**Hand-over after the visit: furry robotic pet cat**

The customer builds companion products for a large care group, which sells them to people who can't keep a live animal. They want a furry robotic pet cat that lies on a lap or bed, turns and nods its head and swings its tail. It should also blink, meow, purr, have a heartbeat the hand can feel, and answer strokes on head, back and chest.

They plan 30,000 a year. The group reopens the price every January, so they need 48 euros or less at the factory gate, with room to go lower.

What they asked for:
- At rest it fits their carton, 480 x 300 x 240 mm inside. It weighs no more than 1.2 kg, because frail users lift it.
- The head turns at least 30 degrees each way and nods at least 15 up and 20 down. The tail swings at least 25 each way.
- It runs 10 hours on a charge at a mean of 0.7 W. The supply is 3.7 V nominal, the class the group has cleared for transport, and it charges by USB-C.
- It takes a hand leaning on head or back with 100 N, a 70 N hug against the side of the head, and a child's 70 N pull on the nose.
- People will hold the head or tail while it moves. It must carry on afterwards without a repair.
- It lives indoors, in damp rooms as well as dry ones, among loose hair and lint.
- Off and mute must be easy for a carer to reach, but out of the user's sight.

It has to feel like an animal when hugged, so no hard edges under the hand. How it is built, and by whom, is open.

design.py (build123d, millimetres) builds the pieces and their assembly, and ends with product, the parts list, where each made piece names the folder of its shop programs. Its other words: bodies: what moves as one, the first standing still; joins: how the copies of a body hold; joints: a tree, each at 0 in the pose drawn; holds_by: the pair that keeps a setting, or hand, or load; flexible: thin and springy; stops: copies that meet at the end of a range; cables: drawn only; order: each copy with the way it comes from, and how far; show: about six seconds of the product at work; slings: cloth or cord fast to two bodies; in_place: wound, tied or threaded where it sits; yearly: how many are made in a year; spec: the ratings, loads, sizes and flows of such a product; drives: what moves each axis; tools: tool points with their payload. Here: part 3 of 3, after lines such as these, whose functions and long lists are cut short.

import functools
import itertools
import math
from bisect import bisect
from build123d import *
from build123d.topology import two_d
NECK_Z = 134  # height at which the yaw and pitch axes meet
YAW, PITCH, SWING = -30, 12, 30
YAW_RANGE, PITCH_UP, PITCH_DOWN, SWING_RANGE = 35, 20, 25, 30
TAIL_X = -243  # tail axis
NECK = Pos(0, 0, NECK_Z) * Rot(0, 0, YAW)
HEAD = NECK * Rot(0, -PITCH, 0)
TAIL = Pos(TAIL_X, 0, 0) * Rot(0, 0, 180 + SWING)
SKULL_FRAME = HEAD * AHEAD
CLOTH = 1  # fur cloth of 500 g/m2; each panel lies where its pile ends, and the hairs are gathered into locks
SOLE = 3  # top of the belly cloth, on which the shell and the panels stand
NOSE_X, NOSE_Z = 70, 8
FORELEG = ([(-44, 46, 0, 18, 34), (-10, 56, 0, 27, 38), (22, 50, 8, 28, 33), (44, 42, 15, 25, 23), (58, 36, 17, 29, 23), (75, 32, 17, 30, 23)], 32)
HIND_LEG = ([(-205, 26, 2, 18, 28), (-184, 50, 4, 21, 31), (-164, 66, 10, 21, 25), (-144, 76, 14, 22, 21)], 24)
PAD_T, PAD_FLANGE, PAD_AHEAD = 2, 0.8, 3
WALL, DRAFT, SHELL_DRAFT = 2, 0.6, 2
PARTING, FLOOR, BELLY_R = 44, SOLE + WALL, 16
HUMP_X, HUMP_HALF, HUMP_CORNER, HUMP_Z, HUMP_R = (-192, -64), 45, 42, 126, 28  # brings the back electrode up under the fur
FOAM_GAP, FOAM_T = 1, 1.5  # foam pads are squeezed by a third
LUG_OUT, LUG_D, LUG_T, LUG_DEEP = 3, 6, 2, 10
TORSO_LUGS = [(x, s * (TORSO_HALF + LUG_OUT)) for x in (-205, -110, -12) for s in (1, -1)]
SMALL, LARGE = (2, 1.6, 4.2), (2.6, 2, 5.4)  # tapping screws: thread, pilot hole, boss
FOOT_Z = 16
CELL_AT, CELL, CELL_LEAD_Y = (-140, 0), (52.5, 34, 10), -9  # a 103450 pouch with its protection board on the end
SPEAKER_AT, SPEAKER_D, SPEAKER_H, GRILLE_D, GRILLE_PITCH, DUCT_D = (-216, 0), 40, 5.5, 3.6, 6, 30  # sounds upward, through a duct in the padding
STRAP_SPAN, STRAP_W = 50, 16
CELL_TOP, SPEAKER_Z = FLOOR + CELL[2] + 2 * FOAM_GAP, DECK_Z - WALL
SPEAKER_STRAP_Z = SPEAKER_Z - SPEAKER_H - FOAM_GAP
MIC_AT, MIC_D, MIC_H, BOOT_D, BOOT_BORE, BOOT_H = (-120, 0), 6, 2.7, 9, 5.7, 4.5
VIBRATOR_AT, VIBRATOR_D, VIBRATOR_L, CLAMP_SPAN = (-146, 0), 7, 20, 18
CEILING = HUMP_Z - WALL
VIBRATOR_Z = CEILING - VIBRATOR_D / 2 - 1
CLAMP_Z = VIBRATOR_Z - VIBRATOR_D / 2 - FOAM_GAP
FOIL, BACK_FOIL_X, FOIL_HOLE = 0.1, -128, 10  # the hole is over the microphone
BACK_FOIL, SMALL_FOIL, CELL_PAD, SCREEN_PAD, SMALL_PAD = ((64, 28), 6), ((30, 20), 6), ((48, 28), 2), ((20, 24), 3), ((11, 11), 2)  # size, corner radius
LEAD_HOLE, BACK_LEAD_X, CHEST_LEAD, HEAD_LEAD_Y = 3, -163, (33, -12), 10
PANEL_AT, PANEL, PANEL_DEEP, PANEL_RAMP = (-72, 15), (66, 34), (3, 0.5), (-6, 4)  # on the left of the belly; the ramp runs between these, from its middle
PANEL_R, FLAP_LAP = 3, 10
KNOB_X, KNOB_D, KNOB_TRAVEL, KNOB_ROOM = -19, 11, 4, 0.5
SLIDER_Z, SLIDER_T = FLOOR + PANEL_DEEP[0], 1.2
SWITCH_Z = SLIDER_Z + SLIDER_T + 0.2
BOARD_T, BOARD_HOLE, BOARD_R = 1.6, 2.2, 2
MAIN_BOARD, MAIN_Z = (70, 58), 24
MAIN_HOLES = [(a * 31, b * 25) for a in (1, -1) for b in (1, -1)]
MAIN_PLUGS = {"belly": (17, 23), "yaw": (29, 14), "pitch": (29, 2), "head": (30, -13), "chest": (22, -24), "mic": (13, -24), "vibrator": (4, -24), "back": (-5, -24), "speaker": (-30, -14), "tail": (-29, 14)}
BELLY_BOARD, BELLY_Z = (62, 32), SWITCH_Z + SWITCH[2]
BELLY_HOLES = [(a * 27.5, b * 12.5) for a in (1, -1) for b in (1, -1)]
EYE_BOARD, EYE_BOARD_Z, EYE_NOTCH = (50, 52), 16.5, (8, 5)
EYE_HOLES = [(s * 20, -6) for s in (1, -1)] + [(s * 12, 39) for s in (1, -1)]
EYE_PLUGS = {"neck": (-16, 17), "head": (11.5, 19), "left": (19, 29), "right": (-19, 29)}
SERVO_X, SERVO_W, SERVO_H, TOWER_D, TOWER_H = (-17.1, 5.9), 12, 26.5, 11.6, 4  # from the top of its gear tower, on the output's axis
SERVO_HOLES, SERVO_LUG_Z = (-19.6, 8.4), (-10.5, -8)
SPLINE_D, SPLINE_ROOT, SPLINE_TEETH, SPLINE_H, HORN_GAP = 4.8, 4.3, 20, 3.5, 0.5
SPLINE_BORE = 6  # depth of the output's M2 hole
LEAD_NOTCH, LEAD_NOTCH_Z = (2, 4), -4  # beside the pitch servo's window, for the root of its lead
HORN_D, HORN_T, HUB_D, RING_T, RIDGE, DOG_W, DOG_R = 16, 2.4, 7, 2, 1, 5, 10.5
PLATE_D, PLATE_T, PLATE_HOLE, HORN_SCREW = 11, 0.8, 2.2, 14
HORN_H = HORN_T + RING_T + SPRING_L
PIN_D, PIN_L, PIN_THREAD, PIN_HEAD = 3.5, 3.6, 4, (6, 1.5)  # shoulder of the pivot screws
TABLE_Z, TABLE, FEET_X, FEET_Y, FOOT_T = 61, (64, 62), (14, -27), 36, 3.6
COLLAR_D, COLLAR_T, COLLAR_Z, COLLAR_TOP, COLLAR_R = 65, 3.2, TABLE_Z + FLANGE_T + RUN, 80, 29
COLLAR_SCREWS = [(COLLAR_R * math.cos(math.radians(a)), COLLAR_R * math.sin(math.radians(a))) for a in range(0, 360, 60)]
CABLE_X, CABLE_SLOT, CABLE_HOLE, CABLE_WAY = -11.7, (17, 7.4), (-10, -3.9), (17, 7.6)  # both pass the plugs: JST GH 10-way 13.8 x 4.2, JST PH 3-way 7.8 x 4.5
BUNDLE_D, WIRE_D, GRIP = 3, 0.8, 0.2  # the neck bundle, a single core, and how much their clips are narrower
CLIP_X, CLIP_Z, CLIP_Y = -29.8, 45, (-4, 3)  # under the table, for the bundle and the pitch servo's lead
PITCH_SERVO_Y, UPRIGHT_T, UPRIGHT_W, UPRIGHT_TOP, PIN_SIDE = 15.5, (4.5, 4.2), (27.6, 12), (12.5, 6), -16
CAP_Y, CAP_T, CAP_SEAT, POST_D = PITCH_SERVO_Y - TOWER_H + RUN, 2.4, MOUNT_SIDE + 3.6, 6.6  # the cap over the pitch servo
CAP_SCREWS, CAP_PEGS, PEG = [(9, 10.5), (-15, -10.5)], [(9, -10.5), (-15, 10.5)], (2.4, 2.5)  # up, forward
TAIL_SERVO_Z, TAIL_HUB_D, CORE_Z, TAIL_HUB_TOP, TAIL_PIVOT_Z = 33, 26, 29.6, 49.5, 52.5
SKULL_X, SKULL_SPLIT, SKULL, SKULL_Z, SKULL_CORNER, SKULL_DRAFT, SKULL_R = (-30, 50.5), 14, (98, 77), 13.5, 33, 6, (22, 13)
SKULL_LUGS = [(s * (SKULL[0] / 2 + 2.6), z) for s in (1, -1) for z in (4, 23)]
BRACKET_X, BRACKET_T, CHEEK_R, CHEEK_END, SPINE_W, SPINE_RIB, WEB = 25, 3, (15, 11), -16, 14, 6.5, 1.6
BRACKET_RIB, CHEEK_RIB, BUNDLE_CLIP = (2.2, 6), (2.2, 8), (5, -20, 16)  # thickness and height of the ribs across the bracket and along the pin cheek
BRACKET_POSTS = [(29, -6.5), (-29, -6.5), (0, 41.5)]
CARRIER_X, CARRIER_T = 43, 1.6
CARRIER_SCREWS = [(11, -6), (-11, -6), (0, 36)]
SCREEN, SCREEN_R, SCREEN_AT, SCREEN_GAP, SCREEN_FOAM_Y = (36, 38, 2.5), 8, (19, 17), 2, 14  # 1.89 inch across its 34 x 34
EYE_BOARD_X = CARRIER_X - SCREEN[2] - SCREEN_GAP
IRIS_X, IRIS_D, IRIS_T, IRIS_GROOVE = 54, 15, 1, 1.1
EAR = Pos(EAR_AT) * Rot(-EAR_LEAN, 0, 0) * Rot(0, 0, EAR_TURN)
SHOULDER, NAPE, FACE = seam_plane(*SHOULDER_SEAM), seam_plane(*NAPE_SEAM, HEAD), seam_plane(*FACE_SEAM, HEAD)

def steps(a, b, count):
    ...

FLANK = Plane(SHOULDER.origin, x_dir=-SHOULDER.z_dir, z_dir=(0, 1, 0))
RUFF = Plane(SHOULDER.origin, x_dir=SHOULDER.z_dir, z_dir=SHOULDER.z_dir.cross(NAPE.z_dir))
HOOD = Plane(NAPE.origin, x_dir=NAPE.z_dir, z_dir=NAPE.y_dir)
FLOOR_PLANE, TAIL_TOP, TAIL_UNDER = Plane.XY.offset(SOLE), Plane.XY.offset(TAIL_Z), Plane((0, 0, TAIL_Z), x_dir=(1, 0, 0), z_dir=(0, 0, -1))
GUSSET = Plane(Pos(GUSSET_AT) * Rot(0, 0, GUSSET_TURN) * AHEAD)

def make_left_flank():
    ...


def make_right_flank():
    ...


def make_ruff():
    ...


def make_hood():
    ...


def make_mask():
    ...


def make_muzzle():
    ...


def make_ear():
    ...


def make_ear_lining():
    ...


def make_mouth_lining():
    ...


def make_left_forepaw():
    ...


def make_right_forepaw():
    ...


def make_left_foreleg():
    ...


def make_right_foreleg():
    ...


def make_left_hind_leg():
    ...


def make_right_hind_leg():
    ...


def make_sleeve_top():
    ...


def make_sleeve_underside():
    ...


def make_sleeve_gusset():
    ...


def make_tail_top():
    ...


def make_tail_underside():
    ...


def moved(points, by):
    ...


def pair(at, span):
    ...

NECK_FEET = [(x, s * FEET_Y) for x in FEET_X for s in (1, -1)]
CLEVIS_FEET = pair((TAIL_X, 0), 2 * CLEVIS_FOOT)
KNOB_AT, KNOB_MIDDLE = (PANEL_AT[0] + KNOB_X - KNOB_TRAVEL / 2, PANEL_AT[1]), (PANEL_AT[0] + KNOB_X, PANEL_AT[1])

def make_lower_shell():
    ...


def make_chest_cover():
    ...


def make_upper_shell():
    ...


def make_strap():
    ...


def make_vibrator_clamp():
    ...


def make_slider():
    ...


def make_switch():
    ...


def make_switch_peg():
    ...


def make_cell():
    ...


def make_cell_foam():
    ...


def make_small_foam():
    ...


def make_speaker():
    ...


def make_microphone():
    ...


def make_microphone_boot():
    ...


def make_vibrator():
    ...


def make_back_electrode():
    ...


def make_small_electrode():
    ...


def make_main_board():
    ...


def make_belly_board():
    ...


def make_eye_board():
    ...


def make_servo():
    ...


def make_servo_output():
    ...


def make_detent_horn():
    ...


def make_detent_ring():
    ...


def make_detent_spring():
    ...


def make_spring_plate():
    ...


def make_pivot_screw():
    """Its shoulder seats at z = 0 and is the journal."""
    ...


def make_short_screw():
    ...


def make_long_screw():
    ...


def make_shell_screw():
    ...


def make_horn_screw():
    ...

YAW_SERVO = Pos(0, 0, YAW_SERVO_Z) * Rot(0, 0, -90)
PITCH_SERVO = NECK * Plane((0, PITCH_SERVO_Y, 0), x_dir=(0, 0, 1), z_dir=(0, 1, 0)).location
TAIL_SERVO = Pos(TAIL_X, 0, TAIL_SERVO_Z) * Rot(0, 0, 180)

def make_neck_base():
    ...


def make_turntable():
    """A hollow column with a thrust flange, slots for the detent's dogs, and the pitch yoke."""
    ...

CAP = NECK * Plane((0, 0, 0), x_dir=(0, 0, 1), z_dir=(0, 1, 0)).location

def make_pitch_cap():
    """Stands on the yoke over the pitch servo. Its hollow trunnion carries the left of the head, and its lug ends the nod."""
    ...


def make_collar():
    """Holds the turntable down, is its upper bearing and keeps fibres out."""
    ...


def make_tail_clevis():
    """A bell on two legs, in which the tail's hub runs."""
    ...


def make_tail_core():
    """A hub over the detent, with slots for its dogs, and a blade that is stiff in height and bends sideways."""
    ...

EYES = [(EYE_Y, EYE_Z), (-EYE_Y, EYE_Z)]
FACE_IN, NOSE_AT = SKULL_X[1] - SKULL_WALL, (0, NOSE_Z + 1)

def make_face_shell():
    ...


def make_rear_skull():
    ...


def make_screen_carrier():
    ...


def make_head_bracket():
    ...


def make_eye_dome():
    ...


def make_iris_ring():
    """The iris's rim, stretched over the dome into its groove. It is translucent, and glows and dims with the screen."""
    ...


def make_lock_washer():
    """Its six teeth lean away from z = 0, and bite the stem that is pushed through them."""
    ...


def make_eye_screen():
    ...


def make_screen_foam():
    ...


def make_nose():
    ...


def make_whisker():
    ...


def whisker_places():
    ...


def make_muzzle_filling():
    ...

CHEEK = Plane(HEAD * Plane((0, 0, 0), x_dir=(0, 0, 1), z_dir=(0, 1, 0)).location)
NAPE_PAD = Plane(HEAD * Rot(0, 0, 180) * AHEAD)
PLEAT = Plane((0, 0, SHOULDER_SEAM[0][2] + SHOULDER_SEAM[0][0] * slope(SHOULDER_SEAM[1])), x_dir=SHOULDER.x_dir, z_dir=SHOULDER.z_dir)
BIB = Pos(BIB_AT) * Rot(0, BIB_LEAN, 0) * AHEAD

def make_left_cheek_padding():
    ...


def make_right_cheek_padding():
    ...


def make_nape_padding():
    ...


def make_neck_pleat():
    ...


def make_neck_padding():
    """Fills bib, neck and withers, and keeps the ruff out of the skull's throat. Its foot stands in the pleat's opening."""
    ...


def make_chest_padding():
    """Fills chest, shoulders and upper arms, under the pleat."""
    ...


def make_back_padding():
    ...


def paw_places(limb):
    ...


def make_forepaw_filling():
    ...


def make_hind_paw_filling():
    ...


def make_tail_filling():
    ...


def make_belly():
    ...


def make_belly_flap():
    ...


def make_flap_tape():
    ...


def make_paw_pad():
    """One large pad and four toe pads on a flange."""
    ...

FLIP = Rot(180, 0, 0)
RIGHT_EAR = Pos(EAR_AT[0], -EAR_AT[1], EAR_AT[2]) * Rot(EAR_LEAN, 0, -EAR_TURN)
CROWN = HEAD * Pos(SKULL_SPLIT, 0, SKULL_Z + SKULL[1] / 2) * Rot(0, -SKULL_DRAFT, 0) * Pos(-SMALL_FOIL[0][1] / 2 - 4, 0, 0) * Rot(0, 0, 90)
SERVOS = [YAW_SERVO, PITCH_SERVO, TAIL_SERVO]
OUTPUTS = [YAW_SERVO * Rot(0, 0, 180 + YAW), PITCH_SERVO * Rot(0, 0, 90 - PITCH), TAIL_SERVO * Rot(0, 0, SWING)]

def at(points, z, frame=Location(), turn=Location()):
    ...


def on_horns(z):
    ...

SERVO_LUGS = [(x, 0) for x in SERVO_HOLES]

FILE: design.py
SHORT_SCREWS = {
    "belly board": at(moved(BELLY_HOLES, PANEL_AT), BELLY_Z + BOARD_T),
    "cell": at(pair(CELL_AT, STRAP_SPAN), CELL_TOP + WALL),
    "speaker": at(pair(SPEAKER_AT, STRAP_SPAN), SPEAKER_STRAP_Z - WALL, turn=FLIP),
    "main board": at(moved(MAIN_HOLES, CELL_AT), MAIN_Z + BOARD_T),
    "clevis": at(CLEVIS_FEET, FOOT_Z + WALL),
    "vibrator": at(pair(VIBRATOR_AT, CLAMP_SPAN), CLAMP_Z - WALL, turn=FLIP),
    "carrier": at(CARRIER_SCREWS, CARRIER_X, SKULL_FRAME, FLIP),
    "eye board": at(EYE_HOLES, EYE_BOARD_X - BOARD_T, SKULL_FRAME, FLIP),
    "skull": at(SKULL_LUGS, SKULL_SPLIT - LUG_T, SKULL_FRAME, FLIP),
}
LONG_SCREWS = {
    "yaw": at(SERVO_LUGS, SERVO_LUG_Z[0], YAW_SERVO, FLIP),
    "pitch": at(SERVO_LUGS, SERVO_LUG_Z[1], PITCH_SERVO),
    "tail": at(SERVO_LUGS, SERVO_LUG_Z[1], TAIL_SERVO),
    "collar": at(COLLAR_SCREWS, COLLAR_Z + COLLAR_T),
    "cap": at(CAP_SCREWS, CAP_SEAT, CAP),
    "bracket": at(BRACKET_POSTS, BRACKET_X, SKULL_FRAME, FLIP),
}
SHELL_SCREWS = {"neck": at(NECK_FEET, FOOT_Z + FOOT_T), "torso": at(TORSO_LUGS, PARTING + LUG_T)}
PAWS = paw_places(FORELEG) + paw_places(HIND_LEG)


def every(table):
    return [place for places in table.values() for place in places]


def spread_over(places, piece):
    return [place * piece for place in places]


if __name__ == "__main__":
    assembly = Compound(
        children=[
            make_lower_shell(),  # Lower shell-1
            make_upper_shell(),  # Upper shell-1
            make_chest_cover(),  # Chest cover-1
            Pos(*KNOB_AT, SLIDER_Z) * make_slider(),  # Slider-1
            Pos(*KNOB_MIDDLE, SWITCH_Z) * make_switch(),  # Slide switch-1
            Pos(*KNOB_AT, SWITCH_Z) * make_switch_peg(),  # Switch peg-1
            Pos(*PANEL_AT, BELLY_Z + BOARD_T) * FLIP * make_belly_board(),  # Belly board-1
            Pos(*CELL_AT, MAIN_Z) * make_main_board(),  # Main board-1
            Pos(*CELL_AT, FLOOR + FOAM_GAP) * make_cell(),  # Cell-1
            *spread_over([Pos(*CELL_AT, FLOOR + FOAM_GAP - FOAM_T), Pos(*CELL_AT, CELL_TOP - FOAM_GAP)], make_cell_foam()),  # Cell foam
            *spread_over([Pos(*SPEAKER_AT, SPEAKER_STRAP_Z), Pos(*VIBRATOR_AT, CLAMP_Z)], make_small_foam()),  # Small foam
            Pos(*SPEAKER_AT, SPEAKER_Z) * FLIP * make_speaker(),  # Speaker-1
            *spread_over([Pos(*CELL_AT, CELL_TOP), Pos(*SPEAKER_AT, SPEAKER_STRAP_Z) * FLIP], make_strap()),  # Strap
            Pos(*MIC_AT, CEILING - BOOT_H) * make_microphone(),  # Microphone-1
            Pos(*MIC_AT, CEILING - BOOT_H) * make_microphone_boot(),  # Microphone boot-1
            Pos(*VIBRATOR_AT, VIBRATOR_Z) * make_vibrator(),  # Vibrator-1
            Pos(*VIBRATOR_AT, CLAMP_Z) * FLIP * make_vibrator_clamp(),  # Vibrator clamp-1
            Pos(BACK_FOIL_X, 0, HUMP_Z) * make_back_electrode(),  # Back electrode-1
            *spread_over([BIB, CROWN], make_small_electrode()),  # Small electrode
            *spread_over(SERVOS, make_servo()),  # Servo
            *spread_over(OUTPUTS, make_servo_output()),  # Servo output
            *spread_over(on_horns(0), make_detent_horn()),  # Detent horn
            *spread_over(on_horns(HORN_T), make_detent_ring()),  # Detent ring
            *spread_over(on_horns(HORN_T + RING_T), make_detent_spring()),  # Detent spring
            *spread_over(on_horns(HORN_H), make_spring_plate()),  # Spring plate
            *spread_over(on_horns(HORN_H + PLATE_T), make_horn_screw()),  # Horn screw
            make_neck_base(),  # Neck base-1
            Rot(0, 0, YAW) * make_turntable(),  # Turntable-1
            make_collar(),  # Collar-1
            CAP * make_pitch_cap(),  # Pitch cap-1
            NECK * Pos(0, PIN_SIDE, 0) * Rot(90, 0, 0) * make_pivot_screw(),  # Pivot screw-1
            TAIL * Pos(Z=TAIL_PIVOT_Z) * make_pivot_screw(),  # Pivot screw-2
            make_tail_clevis(),  # Tail clevis-1
            TAIL * make_tail_core(),  # Tail core-1
            SKULL_FRAME * make_head_bracket(),  # Head bracket-1
            SKULL_FRAME * make_face_shell(),  # Face shell-1
            SKULL_FRAME * make_rear_skull(),  # Rear skull-1
            SKULL_FRAME * make_screen_carrier(),  # Screen carrier-1
            *spread_over(at(EYES, 0, SKULL_FRAME), make_eye_dome()),  # Eye dome
            *spread_over(at(EYES, IRIS_X, SKULL_FRAME), make_iris_ring()),  # Iris ring
            SKULL_FRAME * Pos(*NOSE_AT, FACE_IN) * FLIP * make_lock_washer(),  # Lock washer-1
            *spread_over(at([(s * SCREEN_AT[0], SCREEN_AT[1]) for s in (1, -1)], CARRIER_X - SCREEN[2], SKULL_FRAME), make_eye_screen()),  # Eye screen
            *spread_over(at([(s * SCREEN_FOAM_Y, SCREEN_AT[1]) for s in (1, -1)], CARRIER_X - SCREEN[2], SKULL_FRAME, FLIP), make_screen_foam()),  # Screen foam
            SKULL_FRAME * Pos(0, EYE_BOARD_Z, EYE_BOARD_X) * Rot(0, 180, 0) * make_eye_board(),  # Eye board-1
            SKULL_FRAME * Pos(0, NOSE_Z, NOSE_X) * make_nose(),  # Nose-1
            *spread_over(every(SHORT_SCREWS), make_short_screw()),  # Short screw
            *spread_over(every(LONG_SCREWS), make_long_screw()),  # Long screw
            *spread_over(every(SHELL_SCREWS), make_shell_screw()),  # Shell screw
            make_back_padding(),  # Back padding-1
            make_chest_padding(),  # Chest padding-1
            PLEAT.location * make_neck_padding(),  # Neck padding-1
            CHEEK.location * make_left_cheek_padding(),  # Left cheek padding-1
            CHEEK.location * make_right_cheek_padding(),  # Right cheek padding-1
            NAPE_PAD.location * make_nape_padding(),  # Nape padding-1
            SKULL_FRAME * make_muzzle_filling(),  # Muzzle filling-1
            make_tail_filling(),  # Tail filling-1
            *spread_over(PAWS[:2], make_forepaw_filling()),  # Forepaw filling
            *spread_over(PAWS[2:], make_hind_paw_filling()),  # Hind paw filling
            Pos(Z=SOLE - CLOTH) * make_belly(),  # Belly-1
            *spread_over(at(pair(PANEL_AT, PANEL[1] + FLAP_LAP), CLOTH), make_flap_tape()),  # Flap tape
            Pos(*PANEL_AT, 0) * make_belly_flap(),  # Belly flap-1
            *spread_over([paw * Pos(PAD_AHEAD, 0, PAD_T) for paw in PAWS], make_paw_pad()),  # Paw pad
            FLANK.location * make_left_flank(),  # Left flank-1
            FLANK.location * make_right_flank(),  # Right flank-1
            FLOOR_PLANE.location * make_left_foreleg(),  # Left foreleg-1
            FLOOR_PLANE.location * make_right_foreleg(),  # Right foreleg-1
            FLOOR_PLANE.location * make_left_forepaw(),  # Left forepaw-1
            FLOOR_PLANE.location * make_right_forepaw(),  # Right forepaw-1
            FLOOR_PLANE.location * make_left_hind_leg(),  # Left hind leg-1
            FLOOR_PLANE.location * make_right_hind_leg(),  # Right hind leg-1
            TAIL_TOP.location * make_sleeve_top(),  # Sleeve top-1
            TAIL_UNDER.location * make_sleeve_underside(),  # Sleeve underside-1
            GUSSET.location * make_sleeve_gusset(),  # Sleeve gusset-1
            TAIL_TOP.location * make_tail_top(),  # Tail top-1
            TAIL_UNDER.location * make_tail_underside(),  # Tail underside-1
            *spread_over(at([(0, 0)], -CLOTH, PLEAT.location) + [PLEAT.location], make_neck_pleat()),  # Neck pleat
            RUFF.location * make_ruff(),  # Ruff-1
            HOOD.location * make_hood(),  # Hood-1
            FACE.location * make_mask(),  # Mask-1
            FACE.location * make_muzzle(),  # Muzzle-1
            FACE.location * make_mouth_lining(),  # Mouth lining-1
            *spread_over([HEAD * EAR, HEAD * RIGHT_EAR], make_ear()),  # Ear
            *spread_over([HEAD * EAR, HEAD * RIGHT_EAR], make_ear_lining()),  # Ear lining
            *spread_over(whisker_places(), make_whisker()),  # Whisker
        ]
    )


# ---------------------------------------------------------------- the product
def copies(name, *numbers):
    return [f"{name}-{k}" for k in numbers]


def used(name, table, *keys):
    """The copies of a piece that stand at some entries of its table."""
    owners = [key for key, places in table.items() for _ in places]
    return [f"{name}-{k + 1}" for k, key in enumerate(owners) if key in keys]


def short(*keys):
    return used("Short screw", SHORT_SCREWS, *keys)


def long(*keys):
    return used("Long screw", LONG_SCREWS, *keys)


def made(material, finish, *names, **more):
    return {name: {"folder": name.lower().replace(" ", "_"), "material": material, "finish": finish, **more} for name in names}


def put(names, way=(0, 0, 1), travel=40):
    return {"put": [names] if isinstance(names, str) else names, "from": list(way), "travel": travel}


def pull_on(*names):
    return [{"put": [name], "in_place": "opened"} for name in names]


def detent(k, way):
    return [put(f"{name}-{k}", way, 25) for name in ("Detent horn", "Detent ring", "Detent spring", "Spring plate", "Horn screw")]


def servo(k, key, way):
    return [put([f"Servo-{k}", f"Servo output-{k}"], way, 70), put(long(key), way, 60)]


def point(frame, *xyz):
    return list((frame * Pos(*xyz)).position)


def lead(d, colours, start, *way_points, end, pins=None):
    """Cores side by side, which leave along start, arrive along end, and between them head from each point's last neighbour to its next.
    The colours are in the order of the plug's pins. Where the way of that row of pins is given, the lead twists evenly to meet it."""
    frames = {"torso": Location(), "neck": Rot(0, 0, YAW), "head": HEAD}
    spots = [Vector(point(frames[body], *xyz)) for body, *xyz in way_points]
    turn = lambda body, way: Vector(point(frames[body], *way)) - frames[body].position
    ways = [turn(way_points[0][0], start)] + [(b - a).normalized() + (c - b).normalized() for a, b, c in zip(spots, spots[1:], spots[2:])] + [turn(way_points[-1][0], end)]
    ways = [way.normalized() for way in ways]
    beside = Vector(1, 0, 0) if abs(ways[0].Y) > 0.7 else Vector(0, 1, 0)
    across = [beside := (beside - way * beside.dot(way)).normalized() for way in ways]
    twist = across[-1].get_signed_angle(Vector(pins), ways[-1]) if pins else 0
    across = [side.rotate(Axis((0, 0, 0), way), angle) for side, way, angle in zip(across, ways, steps(0, twist, len(ways) - 1))]
    shifts = [(k - (len(colours) - 1) / 2) * d for k in range(len(colours))]
    return [
        {"d": d, "finish": f"{colour} plastic", "through": [[row[0], list(spot + side * shift), list(way)] for row, spot, way, side in zip(way_points, spots, ways, across)]}
        for colour, shift in zip(colours, shifts)
    ]


def to_main(plug, d, colours, start, *way_points, pins=None):
    (x, y), top = moved([MAIN_PLUGS[plug]], CELL_AT)[0], MAIN_Z + BOARD_T
    return lead(d, colours, start, *way_points, ("torso", x, y, top + 9), ("torso", x, y, top), end=(0, 0, -1), pins=pins)


PAIR, SERVO_CORES, SENSE = ("red", "black"), ("orange", "red", "brown"), ("yellow",)
BELOW, FORE, LEFT = (0, 0, -1), Plane(HEAD).x_dir, Plane(HEAD).y_dir
EYE_PLUG_X, BELLY_PLUG_Z = EYE_BOARD_X - BOARD_T, BELLY_Z - 2
SERVO = "micro servo 3.7 V 2.5 kg cm, 23 x 12 x 29, acetal gears, potentiometer"
SWITCH_NAME = "slide switch SP3T 6 V 0.3 A with detents"
WHITE, TAN, BROWN = "#f6f4ec fabric", "#b4814f fabric", "#4d342a fabric"
HORN_STACK = ("Servo output", "Detent horn", "Detent ring", "Detent spring", "Spring plate", "Horn screw")
HEAD_PADDINGS = ("Left cheek padding-1", "Right cheek padding-1", "Nape padding-1")

product = {
    "name": "Furry robotic pet cat",
    "yearly": 30000,
    "pieces": {
        **made("ABS", "white plastic", "Lower shell", "Upper shell", "Chest cover", "Slider", "Strap", "Vibrator clamp", "Neck base", "Tail clevis", "Head bracket", "Rear skull"),
        **made("ABS", "black plastic", "Face shell", "Screen carrier"),  # dark round the eyes
        **made("ABS", "#d9622b plastic", "Nose"),
        **made("acetal (POM)", "#ebe8dc plastic", "Turntable", "Detent horn", "Detent ring", "Pitch cap"),
        **made("PP", "#d8d8d4 plastic", "Collar"),
        **made("PA6", "#e6e0c8 plastic", "Tail core"),
        **made("acrylic", "clear", "Eye dome"),
        **made("silicone", "#6f86e0 rubber", "Iris ring"),
        **made("silicone", "dark grey rubber", "Microphone boot"),
        **made("foam", "black foam", "Cell foam", "Small foam", "Screen foam"),
        **made("copper", "copper", "Back electrode", "Small electrode"),
        **made("steel DC01", "zinc steel", "Spring plate"),
        **made("spring steel", "steel", "Detent spring"),
        **made("FR4", "green", "Main board", "Belly board", "Eye board"),
        **made("fabric", WHITE, "Left flank", "Right flank", "Left foreleg", "Right foreleg", "Left forepaw", "Right forepaw", "Left hind leg", "Right hind leg", "Neck pleat", "Ruff", "Hood", "Muzzle", "Ear", "Belly", "Belly flap", "Flap tape"),
        **made("fabric", TAN, "Mask"),
        **made("fabric", "#e2dfd8 fabric", "Ear lining"),
        **made("fabric", "#9a6455 fabric", "Mouth lining"),
        **made("fabric", BROWN, "Sleeve top", "Sleeve underside", "Sleeve gusset", "Tail top", "Tail underside"),
        **made("foam", "white foam", "Back padding", "Chest padding", "Neck padding", "Left cheek padding", "Right cheek padding", "Nape padding", "Muzzle filling", "Tail filling", "Forepaw filling", "Hind paw filling"),
        **made("silicone", "#c9827c rubber", "Paw pad"),
        **made("PA6", "white plastic", "Whisker", flexible=True),
        "Servo": {"bought": SERVO, "finish": "#2c4f9e plastic", "grams": 11},
        "Servo output": {"bought": SERVO, "finish": "white plastic", "grams": 1, "threads": [{"male": False, "d": 2, "pitch": 0.4, "from": [0, 0, SPLINE_H], "to": [0, 0, SPLINE_H - SPLINE_BORE]}]},
        "Slide switch": {"bought": SWITCH_NAME, "finish": "steel", "grams": 0.6},
        "Switch peg": {"bought": SWITCH_NAME, "finish": "black plastic", "grams": 0.1},
        "Cell": {"bought": "lithium polymer cell 103450, 3.7 V 2000 mAh, 2 A steady and 4 A peak, with protection circuit, thermistor and plug", "finish": "aluminium", "grams": 38},
        "Speaker": {"bought": "speaker 40 mm 8 ohm 1 W, film cone", "finish": "black plastic", "grams": 9},
        "Microphone": {"bought": "electret microphone 6 x 2.7, 2 V 0.5 mA", "finish": "aluminium", "grams": 0.3},
        "Vibrator": {"bought": "enclosed vibration motor 7 x 20, 3.7 V 120 mA", "finish": "steel", "grams": 4},
        "Eye screen": {"bought": "LCD module 1.89 inch, SPI, 3.3 V 40 mA, with backlight and ribbon", "finish": "black plastic", "grams": 6},
        "Pivot screw": {"bought": "shoulder tapping screw 2 x 4, shoulder 3.5 x 3.6, case-hardened", "finish": "zinc steel", "material": "steel", "grams": 0.6, "threads": [{"male": True, "d": SMALL[0], "pitch": -0.9, "from": [0, 0, 0], "to": [0, 0, -PIN_THREAD]}]},
        "Lock washer": {"bought": "push-on lock washer 5 x 11.5, spring steel", "finish": "blackened steel", "material": "spring steel", "grams": 0.2, "flexible": True},
        "Horn screw": {"bought": f"ISO7045 M2x{HORN_SCREW}"},
        "Short screw": {"bought": "TAPPING 2x6"},
        "Long screw": {"bought": "TAPPING 2x8"},
        "Shell screw": {"bought": "TAPPING 2.6x10"},
    },
    "bodies": {
        "torso": ["Lower shell-1"],
        "neck": ["Turntable-1", "Pitch cap-1", "Servo-2", "Pivot screw-1", *[f"{name}-1" for name in HORN_STACK], *long("pitch", "cap")],
        "head": [
            *["Head bracket-1", "Face shell-1", "Rear skull-1", "Screen carrier-1", "Eye board-1", "Nose-1", "Lock washer-1", "Small electrode-2"],
            *[f"{name}-2" for name in HORN_STACK],
            *[f"{name}-{k}" for name in ("Eye dome", "Iris ring", "Eye screen", "Screen foam", "Ear", "Ear lining") for k in (1, 2)],
            *short("carrier", "eye board", "skull"),
            *long("bracket"),
            *["Hood-1", "Mask-1", "Muzzle-1", "Mouth lining-1", "Muzzle filling-1", *HEAD_PADDINGS, *copies("Whisker", *range(1, 9))],
        ],
        "tail": [
            *["Tail core-1", "Pivot screw-2", *[f"{name}-3" for name in HORN_STACK]],
            *["Tail filling-1", "Tail top-1", "Tail underside-1", "Sleeve top-1", "Sleeve underside-1"],
        ],
        "slider": ["Slider-1", "Switch peg-1"],
    },
    "joins": [
        ["Slide switch-1", "Belly board-1", "solder"],
        ["Cell foam-1", "Cell-1", "glue"],
        ["Cell foam-2", "Cell-1", "glue"],
        ["Small foam-1", "Strap-2", "glue"],
        ["Small foam-2", "Vibrator clamp-1", "glue"],

        ["Microphone-1", "Microphone boot-1", "press"],
        ["Microphone boot-1", "Upper shell-1", "press"],
        ["Back electrode-1", "Upper shell-1", "glue"],
        ["Small electrode-1", "Neck padding-1", "glue"],
        ["Small electrode-2", "Rear skull-1", "glue"],
        ["Lock washer-1", "Nose-1", "clamp"],
        *[[name, "Face shell-1", "glue"] for name in ("Nose-1", "Eye dome-1", "Eye dome-2")],
        *[[f"Screen foam-{k}", f"Eye screen-{k}", "glue"] for k in (1, 2)],
        ["Back padding-1", "Upper shell-1", "glue"],
        ["Chest padding-1", "Chest cover-1", "glue"],
        ["Neck padding-1", "Chest cover-1", "glue"],
        *[[name, "Rear skull-1", "glue"] for name in HEAD_PADDINGS],
        ["Muzzle filling-1", "Face shell-1", "glue"],
        ["Tail filling-1", "Tail core-1", "glue"],
        *[[name, "Belly-1", "glue"] for name in copies("Forepaw filling", 1, 2) + copies("Hind paw filling", 1, 2)],
        ["Belly-1", "Lower shell-1", "glue"],
        ["Mask-1", "Face shell-1", "glue"],
        ["Muzzle-1", "Face shell-1", "glue"],
        ["Left flank-1", "Right flank-1", "sew"],  # by hand; unpicked, it frees the upper shell's four screws
        *[[f"{side} flank-1", other, "sew"] for side in ("Left", "Right") for other in ("Belly-1", "Neck pleat-1", f"{side} foreleg-1", f"{side} hind leg-1")],
        *[["Neck pleat-2", other, "sew"] for other in ("Neck pleat-1", "Ruff-1")],  # to its fellow at the inner edge, to the ruff at the outer
        *[[f"{side} {leg}-1", "Belly-1", "sew"] for side in ("Left", "Right") for leg in ("foreleg", "forepaw", "hind leg")],
        *[[f"{side} foreleg-1", f"{side} forepaw-1", "sew"] for side in ("Left", "Right")],
        *[[name, "Belly-1", "sew"] for name in copies("Paw pad", 1, 2, 3, 4) + copies("Flap tape", 1, 2)],
        ["Belly flap-1", "Flap tape-2", "sew"],
        ["Tail top-1", "Tail underside-1", "sew"],
        ["Sleeve top-1", "Sleeve underside-1", "sew"],
        *[["Sleeve gusset-1", other, "sew"] for other in ("Sleeve top-1", "Sleeve underside-1", "Right flank-1")],  # to the flank along its straight edge only
        *[[f"Sleeve {side}-1", other, "sew"] for side in ("top", "underside") for other in (f"Tail {side}-1", "Right flank-1", "Left flank-1")],
        *[[name, "Mask-1", "sew"] for name in ("Muzzle-1", "Ear lining-1", "Ear lining-2")],
        *[[f"Ear-{k}", f"Ear lining-{k}", "sew"] for k in (1, 2)],
        ["Mouth lining-1", "Muzzle-1", "sew"],
        *[[name, "Hood-1", "sew"] for name in ("Ruff-1", "Mask-1", "Muzzle-1", "Ear-1", "Ear-2")],
        *[[name, "Muzzle-1", "sew"] for name in copies("Whisker", *range(1, 9))],  # drawn through with a needle from behind, up to its head
    ],
    "joints": [
        {"name": "head yaw", "type": "hinge", "on": "torso", "moves": "neck", "at": [0, 0, TABLE_Z], "axis": [0, 0, 1], "range": [-YAW_RANGE - YAW, YAW_RANGE - YAW]},
        {"name": "head pitch", "type": "hinge", "on": "neck", "moves": "head", "at": [0, 0, NECK_Z], "axis": list(-LEFT), "range": [-PITCH_DOWN - PITCH, PITCH_UP - PITCH]},
        {"name": "tail swing", "type": "hinge", "on": "torso", "moves": "tail", "at": [TAIL_X, 0, CORE_Z], "axis": [0, 0, 1], "range": [-SWING_RANGE - SWING, SWING_RANGE - SWING]},
        {"name": "off mute on", "type": "slide", "on": "torso", "moves": "slider", "at": [*KNOB_AT, SLIDER_Z], "axis": [1, 0, 0], "range": [0, KNOB_TRAVEL], "holds_by": ["Switch peg-1", "Slide switch-1"]},
    ],
    "stops": [{"joint": "off mute on", "at": end, "between": ["Switch peg-1", "Slide switch-1"]} for end in (0, KNOB_TRAVEL)],
    "drives": [
        {"joint": joint, "by": [f"Servo-{k}", f"Servo output-{k}"], "rated": 0.1, "peak": peak, "speed": speed}
        for k, joint, peak, speed in ((1, "head yaw", 0.2, 90), (2, "head pitch", 0.2, 60), (3, "tail swing", 0.2, 150))
    ],
    "tools": [{"on": "Nose-1", "at": point(HEAD, NOSE_X + 3, 0, NOSE_Z), "payload_kg": 0}],
    "slings": [["Ruff-1", "torso", "head"], ["Sleeve top-1", "tail", "torso"], ["Sleeve underside-1", "tail", "torso"]],
    # Supply: the cell gives 3.7 V, 2 A steadily and 4 A at a peak; the cat takes 0.18 A in the mean and 2.1 A with all servos stalled, for a second at most.
    # USB-C gives 5 V, 0.8 A to the charger on the belly board. While it is plugged in the controller is held in reset and all drives are off, so that the charge ends.
    # The slide switch gates the belly board's MOSFETs, which from a resettable fuse (holds 2 A, trips at 3.5) feed VSYS to the main board: "off" cuts every drive.
    # VSYS, 3.7 V, 2.1 A, measured by the controller: speaker amplifier PAM8302 (0.4 A, speaker lead), vibrator MOSFET with its diode (0.12 A, vibrator lead), converter.
    # VSERVO, 3.7 V, 1.5 A, from VSYS by MOSFETs that the controller switches off in sleep and after a stall: three servos of 0.45 A at stall,
    #   each with its own driver and potentiometer, on a three-core lead with its pulse input.
    # +3V3, 0.5 A, from a step-up converter and a regulator, which hold it down to 2.4 V on VSYS: controller, microphone amplifier (microphone lead, 2 V through its
    #   filtered bias), back and chest electrodes (controller's touch inputs), and by the ten-core neck bundle the eye board, with both screens (ribbons)
    #   and the touch chip of the head electrode. The controller's firmware is not part of this design
    # Cores, from pin 1: cell red plus, black minus, white thermistor; belly lead red VSYS, black ground, green "mute" and reset button, white USB's hold;
    #   servos orange pulse, red VSERVO, brown return; microphone red signal, black ground; vibrator black to its MOSFET, empty, red VSYS; speaker red, two empty, black.
    # JST GH plugs: 2-way for microphone and electrodes, all with signal on pin 1 and ground on pin 2; 3-way for the vibrator and 4-way for the speaker,
    #   whose sockets are live on their outer pins only, so that a narrower plug forced in closes no circuit
    "cables": [
        *lead(1.1, ("red", "black", "white"), (1, 0, 0), ("torso", CELL_AT[0] + CELL[0] / 2, CELL_LEAD_Y, 11.5), ("torso", -100, -11, 11.5), ("torso", -80, -12, 12), ("torso", PANEL_AT[0], -3, BELLY_PLUG_Z), ("torso", PANEL_AT[0], 3, BELLY_PLUG_Z + 1), end=(0, 1, 0)),
        *to_main("belly", 1.1, ("red", "black", "green", "white"), (0, 1, 0), ("torso", PANEL_AT[0], 27, BELLY_PLUG_Z + 0.7), ("torso", PANEL_AT[0] - 1, 35, 14), ("torso", -80, 40, 26), ("torso", -96, 33, 42), ("torso", -114, 25, 44), pins=(1, 0, 0)),
        *to_main("yaw", WIRE_D, SERVO_CORES, (-1, 0, 0), ("torso", -SERVO_W / 2, 6, 39), ("torso", -50, 10, 40), ("torso", -102, 14, 43)),
        *to_main("pitch", WIRE_D, SERVO_CORES, (-1, 0, -0.6), ("neck", -SERVO_W / 2, -2.1, NECK_Z + LEAD_NOTCH_Z), ("neck", -9.6, -2.1, 121), ("neck", CABLE_HOLE[0], -2.1, 110), ("neck", CABLE_HOLE[0], -2.1, 102), ("torso", CABLE_X, 2.5, 70), ("torso", CABLE_X, 2.5, 56), ("torso", -21, CLIP_Y[1], CLIP_Z + 1), ("torso", CLIP_X, CLIP_Y[1], CLIP_Z), ("torso", -60, CLIP_Y[1], 44), ("torso", -102, 2, 43)),
        # ten cores in one sleeve
        *to_main("head", BUNDLE_D, ("black",), (-1, 0, 0), ("head", EYE_PLUG_X, *EYE_PLUGS["neck"]), ("head", BRACKET_X, *EYE_PLUGS["neck"]), ("head", BUNDLE_CLIP[0] + 6, *BUNDLE_CLIP[1:]), ("head", *BUNDLE_CLIP), ("head", -8, -17, 17), ("head", -19, -9, 7), ("neck", -15, -5.4, 123), ("neck", CABLE_HOLE[0], -5.4, 112), ("neck", CABLE_HOLE[0], -5.4, 102), ("torso", CABLE_X, -2.5, 70), ("torso", CABLE_X, -2.5, 56), ("torso", -21, CLIP_Y[0], CLIP_Z + 1), ("torso", CLIP_X, CLIP_Y[0], CLIP_Z), ("torso", -60, -6, 45), ("torso", -99, -13, 46)),
        *to_main("tail", WIRE_D, SERVO_CORES, (0.5, 1, 0.2), ("torso", TAIL_X + 16, SERVO_W / 2, 12), ("torso", -218, 13, 18), ("torso", -198, 15, 38), ("torso", -178, 14, 43)),
        # The four leads of the back have a loop each, so that they are plugged while it stands open on its right rim
        *to_main("speaker", WIRE_D, PAIR, (0.3, -0.2, -1), ("torso", SPEAKER_AT[0] + 11, -4, SPEAKER_Z - 3.2), ("torso", -200, 0, 59), ("torso", -196, 24, 55), ("torso", -176, 24, 58), ("torso", -170, 2, 56), ("torso", -170, -12, 46), pins=(0, 1, 0)),
        *to_main("mic", WIRE_D, PAIR, BELOW, ("torso", *MIC_AT, CEILING - BOOT_H), ("torso", -112, 6, 104), ("torso", -88, 14, 88), ("torso", -80, 0, 68), ("torso", -98, -18, 58), ("torso", -122, -24, 50), pins=(-1, 0, 0)),
        *to_main("vibrator", WIRE_D, PAIR[::-1], (-1, 0, -0.3), ("torso", VIBRATOR_AT[0] - VIBRATOR_L / 2, 0, VIBRATOR_Z - 1.5), ("torso", -163, 3, VIBRATOR_Z - 10), ("torso", -158, 22, 94), ("torso", -138, 30, 74), ("torso", -130, 6, 62), ("torso", -136, -18, 52), pins=(-1, 0, 0)),
        *to_main("back", WIRE_D, SENSE, (-1, 0, 0), ("torso", BACK_FOIL_X - BACK_FOIL[0][0] / 2 + 2, 0, HUMP_Z + 0.5), ("torso", BACK_LEAD_X + 1.6, 0, HUMP_Z + 0.3), ("torso", BACK_LEAD_X - 0.3, 0, CEILING - 1), ("torso", BACK_LEAD_X - 4, -8, CEILING - 20), ("torso", -150, -26, 96), ("torso", -124, -32, 82), ("torso", -134, -34, 62), ("torso", -146, -28, 50)),
        *to_main("chest", WIRE_D, SENSE, (0.1, 0, 1), ("torso", *point(BIB, CHEST_LEAD[1], 6, 0.5)), ("torso", 60, CHEST_LEAD[1], 91.8), ("torso", 55, CHEST_LEAD[1], 90.8), ("torso", 48, CHEST_LEAD[1], 84), ("torso", 42, CHEST_LEAD[1], 83.7), ("torso", 37.4, CHEST_LEAD[1], 80), ("torso", CHEST_LEAD[0] + 0.4, CHEST_LEAD[1], 72.5), ("torso", CHEST_LEAD[0] + 0.4, CHEST_LEAD[1], 66), ("torso", 35.5, -24, 46), ("torso", 28, -37, 36), ("torso", -40, -38, 36), ("torso", -108, -26, 41)),
        *lead(WIRE_D, SENSE, (1, 0, 0.1), ("head", 5, HEAD_LEAD_Y, 51.6), ("head", 10.4, HEAD_LEAD_Y, 52.2), ("head", 11.6, HEAD_LEAD_Y, 48), ("head", 15, 11, 32), ("head", 26, *EYE_PLUGS["head"]), ("head", EYE_PLUG_X, *EYE_PLUGS["head"]), end=(1, 0, 0)),
        *[lead(0.3, ("orange",), (-1, 0, 0), ("head", CARRIER_X - SCREEN[2], s * 29, 29), ("head", EYE_PLUG_X + 0.4, s * 28.5, 29), ("head", EYE_PLUG_X - 0.8, s * 25, 29), ("head", EYE_PLUG_X - 0.3, s * EYE_PLUGS["left"][0], 29), end=(0, -s, 0))[0] for s in (1, -1)],
    ],
    "order": [
        *[{"group": f"eye {k}", "steps": [{"put": [f"Eye dome-{k}"]}, *pull_on(f"Iris ring-{k}")]} for k in (1, 2)],
        {
            "group": "face",
            "steps": [
                {"put": ["Face shell-1"]},
                *[put(f"@eye {k}", -FORE, 60) for k in (1, 2)],
                put("Lock washer-1", -FORE, 60),
                put("Screen carrier-1", -FORE, 60),
                put(short("carrier"), -FORE),
                put(copies("Eye screen", 1, 2), -FORE),
                put(copies("Screen foam", 1, 2), -FORE),
                put("Eye board-1", -FORE),
                put(short("eye board"), -FORE),
                put("Head bracket-1", -FORE),
                put(long("bracket"), -FORE, 50),
            ],
        },
        {
            "group": "neck drive",
            "steps": [{"put": ["Neck base-1"]}, *servo(1, "yaw", BELOW), *detent(1, (0, 0, 1)), put("Turntable-1"), put("Collar-1", travel=90), put(long("collar"), travel=90), *servo(2, "pitch", LEFT)],
        },
        {"group": "microphone", "steps": [{"put": ["Microphone boot-1"]}, put("Microphone-1", BELOW, 10)]},
        {
            "group": "back",
            "steps": [{"put": ["Upper shell-1"]}, put("Back electrode-1"), put("@microphone", BELOW, 90), put("Vibrator-1", BELOW, 90), put("Small foam-2", BELOW, 90), put("Vibrator clamp-1", BELOW, 90), put(short("vibrator"), BELOW, 90)]
            + [*[put(name, BELOW) for name in ("Speaker-1", "Small foam-1", "Strap-2")], put(short("speaker"), BELOW)],
        },
        {"group": "controls", "steps": [{"put": ["Belly board-1"]}, put(["Slide switch-1", "Switch peg-1"], BELOW, 10)]},
        {"put": ["Lower shell-1"]},
        put("Slider-1", travel=50),
        put("@controls", travel=50),
        put(short("belly board")),
        *[put(name, travel=50) for name in ("Cell foam-1", "Cell-1", "Cell foam-2", "Strap-1")],
        put(short("cell"), travel=50),
        put("Main board-1"),
        put(short("main board")),
        *servo(3, "tail", (0, 0, 1)),
        *detent(3, (0, 0, 1)),
        put("Tail core-1"),
        put("Tail clevis-1"),
        put(short("clevis")),
        put("Pivot screw-2"),
        put("@neck drive"),  # with the bundle and the pitch servo's lead passed down the column, plugs first; both are plugged into the main board now
        put(used("Shell screw", SHELL_SCREWS, "neck"), travel=70),
        put("Chest cover-1", travel=110),
        put("Pitch cap-1", LEFT),
        put(long("cap"), LEFT),
        put("@back", travel=110),
        put(used("Shell screw", SHELL_SCREWS, "torso")),
        put("Back padding-1", travel=120),
        put("Chest padding-1", travel=140),
        put("Neck padding-1", travel=100),
        put("Small electrode-1", Plane(BIB).z_dir),
        put("@face", FORE, 60),  # the bundle is then plugged into the eye board from behind, beside the bracket's spine
        put("Pivot screw-1", -LEFT),
        *detent(2, LEFT),
        {"put": ["Rear skull-1"], "path": [list(-FORE * 35), list(Plane(HEAD).z_dir * 80)]},
        put(short("skull"), -FORE, 50),
        put("Small electrode-2", Plane(CROWN).z_dir),
        *[put(name, way) for name, way in zip(HEAD_PADDINGS, (LEFT, -LEFT, -FORE))],
        put("Muzzle filling-1", FORE),
        put("Tail filling-1", BELOW),
        put("Belly-1", BELOW),
        put(copies("Paw pad", 1, 2, 3, 4) + copies("Flap tape", 1, 2), BELOW),
        put("Belly flap-1", BELOW),
        put(copies("Forepaw filling", 1, 2) + copies("Hind paw filling", 1, 2), travel=20),
        *pull_on("Left flank-1", "Right flank-1", "Left foreleg-1", "Right foreleg-1", "Left forepaw-1", "Right forepaw-1", "Left hind leg-1", "Right hind leg-1"),
        *pull_on("Sleeve gusset-1", "Sleeve top-1", "Sleeve underside-1", "Tail top-1", "Tail underside-1"),
        *pull_on("Neck pleat-1", "Neck pleat-2", "Ruff-1", "Mask-1", "Muzzle-1", "Mouth lining-1", "Hood-1", "Ear-1", "Ear-2", "Ear lining-1", "Ear lining-2"),
        *[{"put": [name], "in_place": "threaded"} for name in copies("Whisker", *range(1, 9))],  # from inside the pelt
        put("Nose-1", FORE, 30),
    ],
    "show": [
        {"light": True, "seconds": 0.4},
        {"move": {"head yaw": 30, "head pitch": -12, "tail swing": -55}, "seconds": 1},
        {"move": {"head yaw": 55, "head pitch": 0, "tail swing": -5}, "seconds": 1},
        {"move": {"head yaw": 30, "head pitch": -24, "tail swing": -55}, "seconds": 1.2},
        {"move": {"head yaw": 15, "head pitch": 5, "tail swing": -10}, "seconds": 1.2},
        {"move": {"head yaw": 0, "head pitch": 0, "tail swing": 0}, "seconds": 1.2},
    ],
    "spec": {
        "grams": 930,
        "size": [None, None, 210],
        "volts": 3.7,
        "watts": 0.7,
        "run_hours": 10,
        "loads": [  # a hand that leans on head or back, a hug from the side, and a child's pull on the nose
            {"on": "Rear skull-1", "newtons": 100, "way": [0, 0, -1], "at": point(HEAD, 11, 0, SKULL_Z + SKULL[1] / 2 - 1)},
            {"on": "Rear skull-1", "newtons": 70, "way": list(LEFT), "at": point(HEAD, 11, 1 - SKULL[0] / 2, SKULL_Z)},
            {"on": "Upper shell-1", "newtons": 100, "way": [0, 0, -1], "at": [MIC_AT[0] + 14, 0, HUMP_Z]},
            {"on": "Nose-1", "newtons": 70, "way": list(FORE), "at": point(HEAD, NOSE_X + 3, 0, NOSE_Z)},
        ],
    },
}
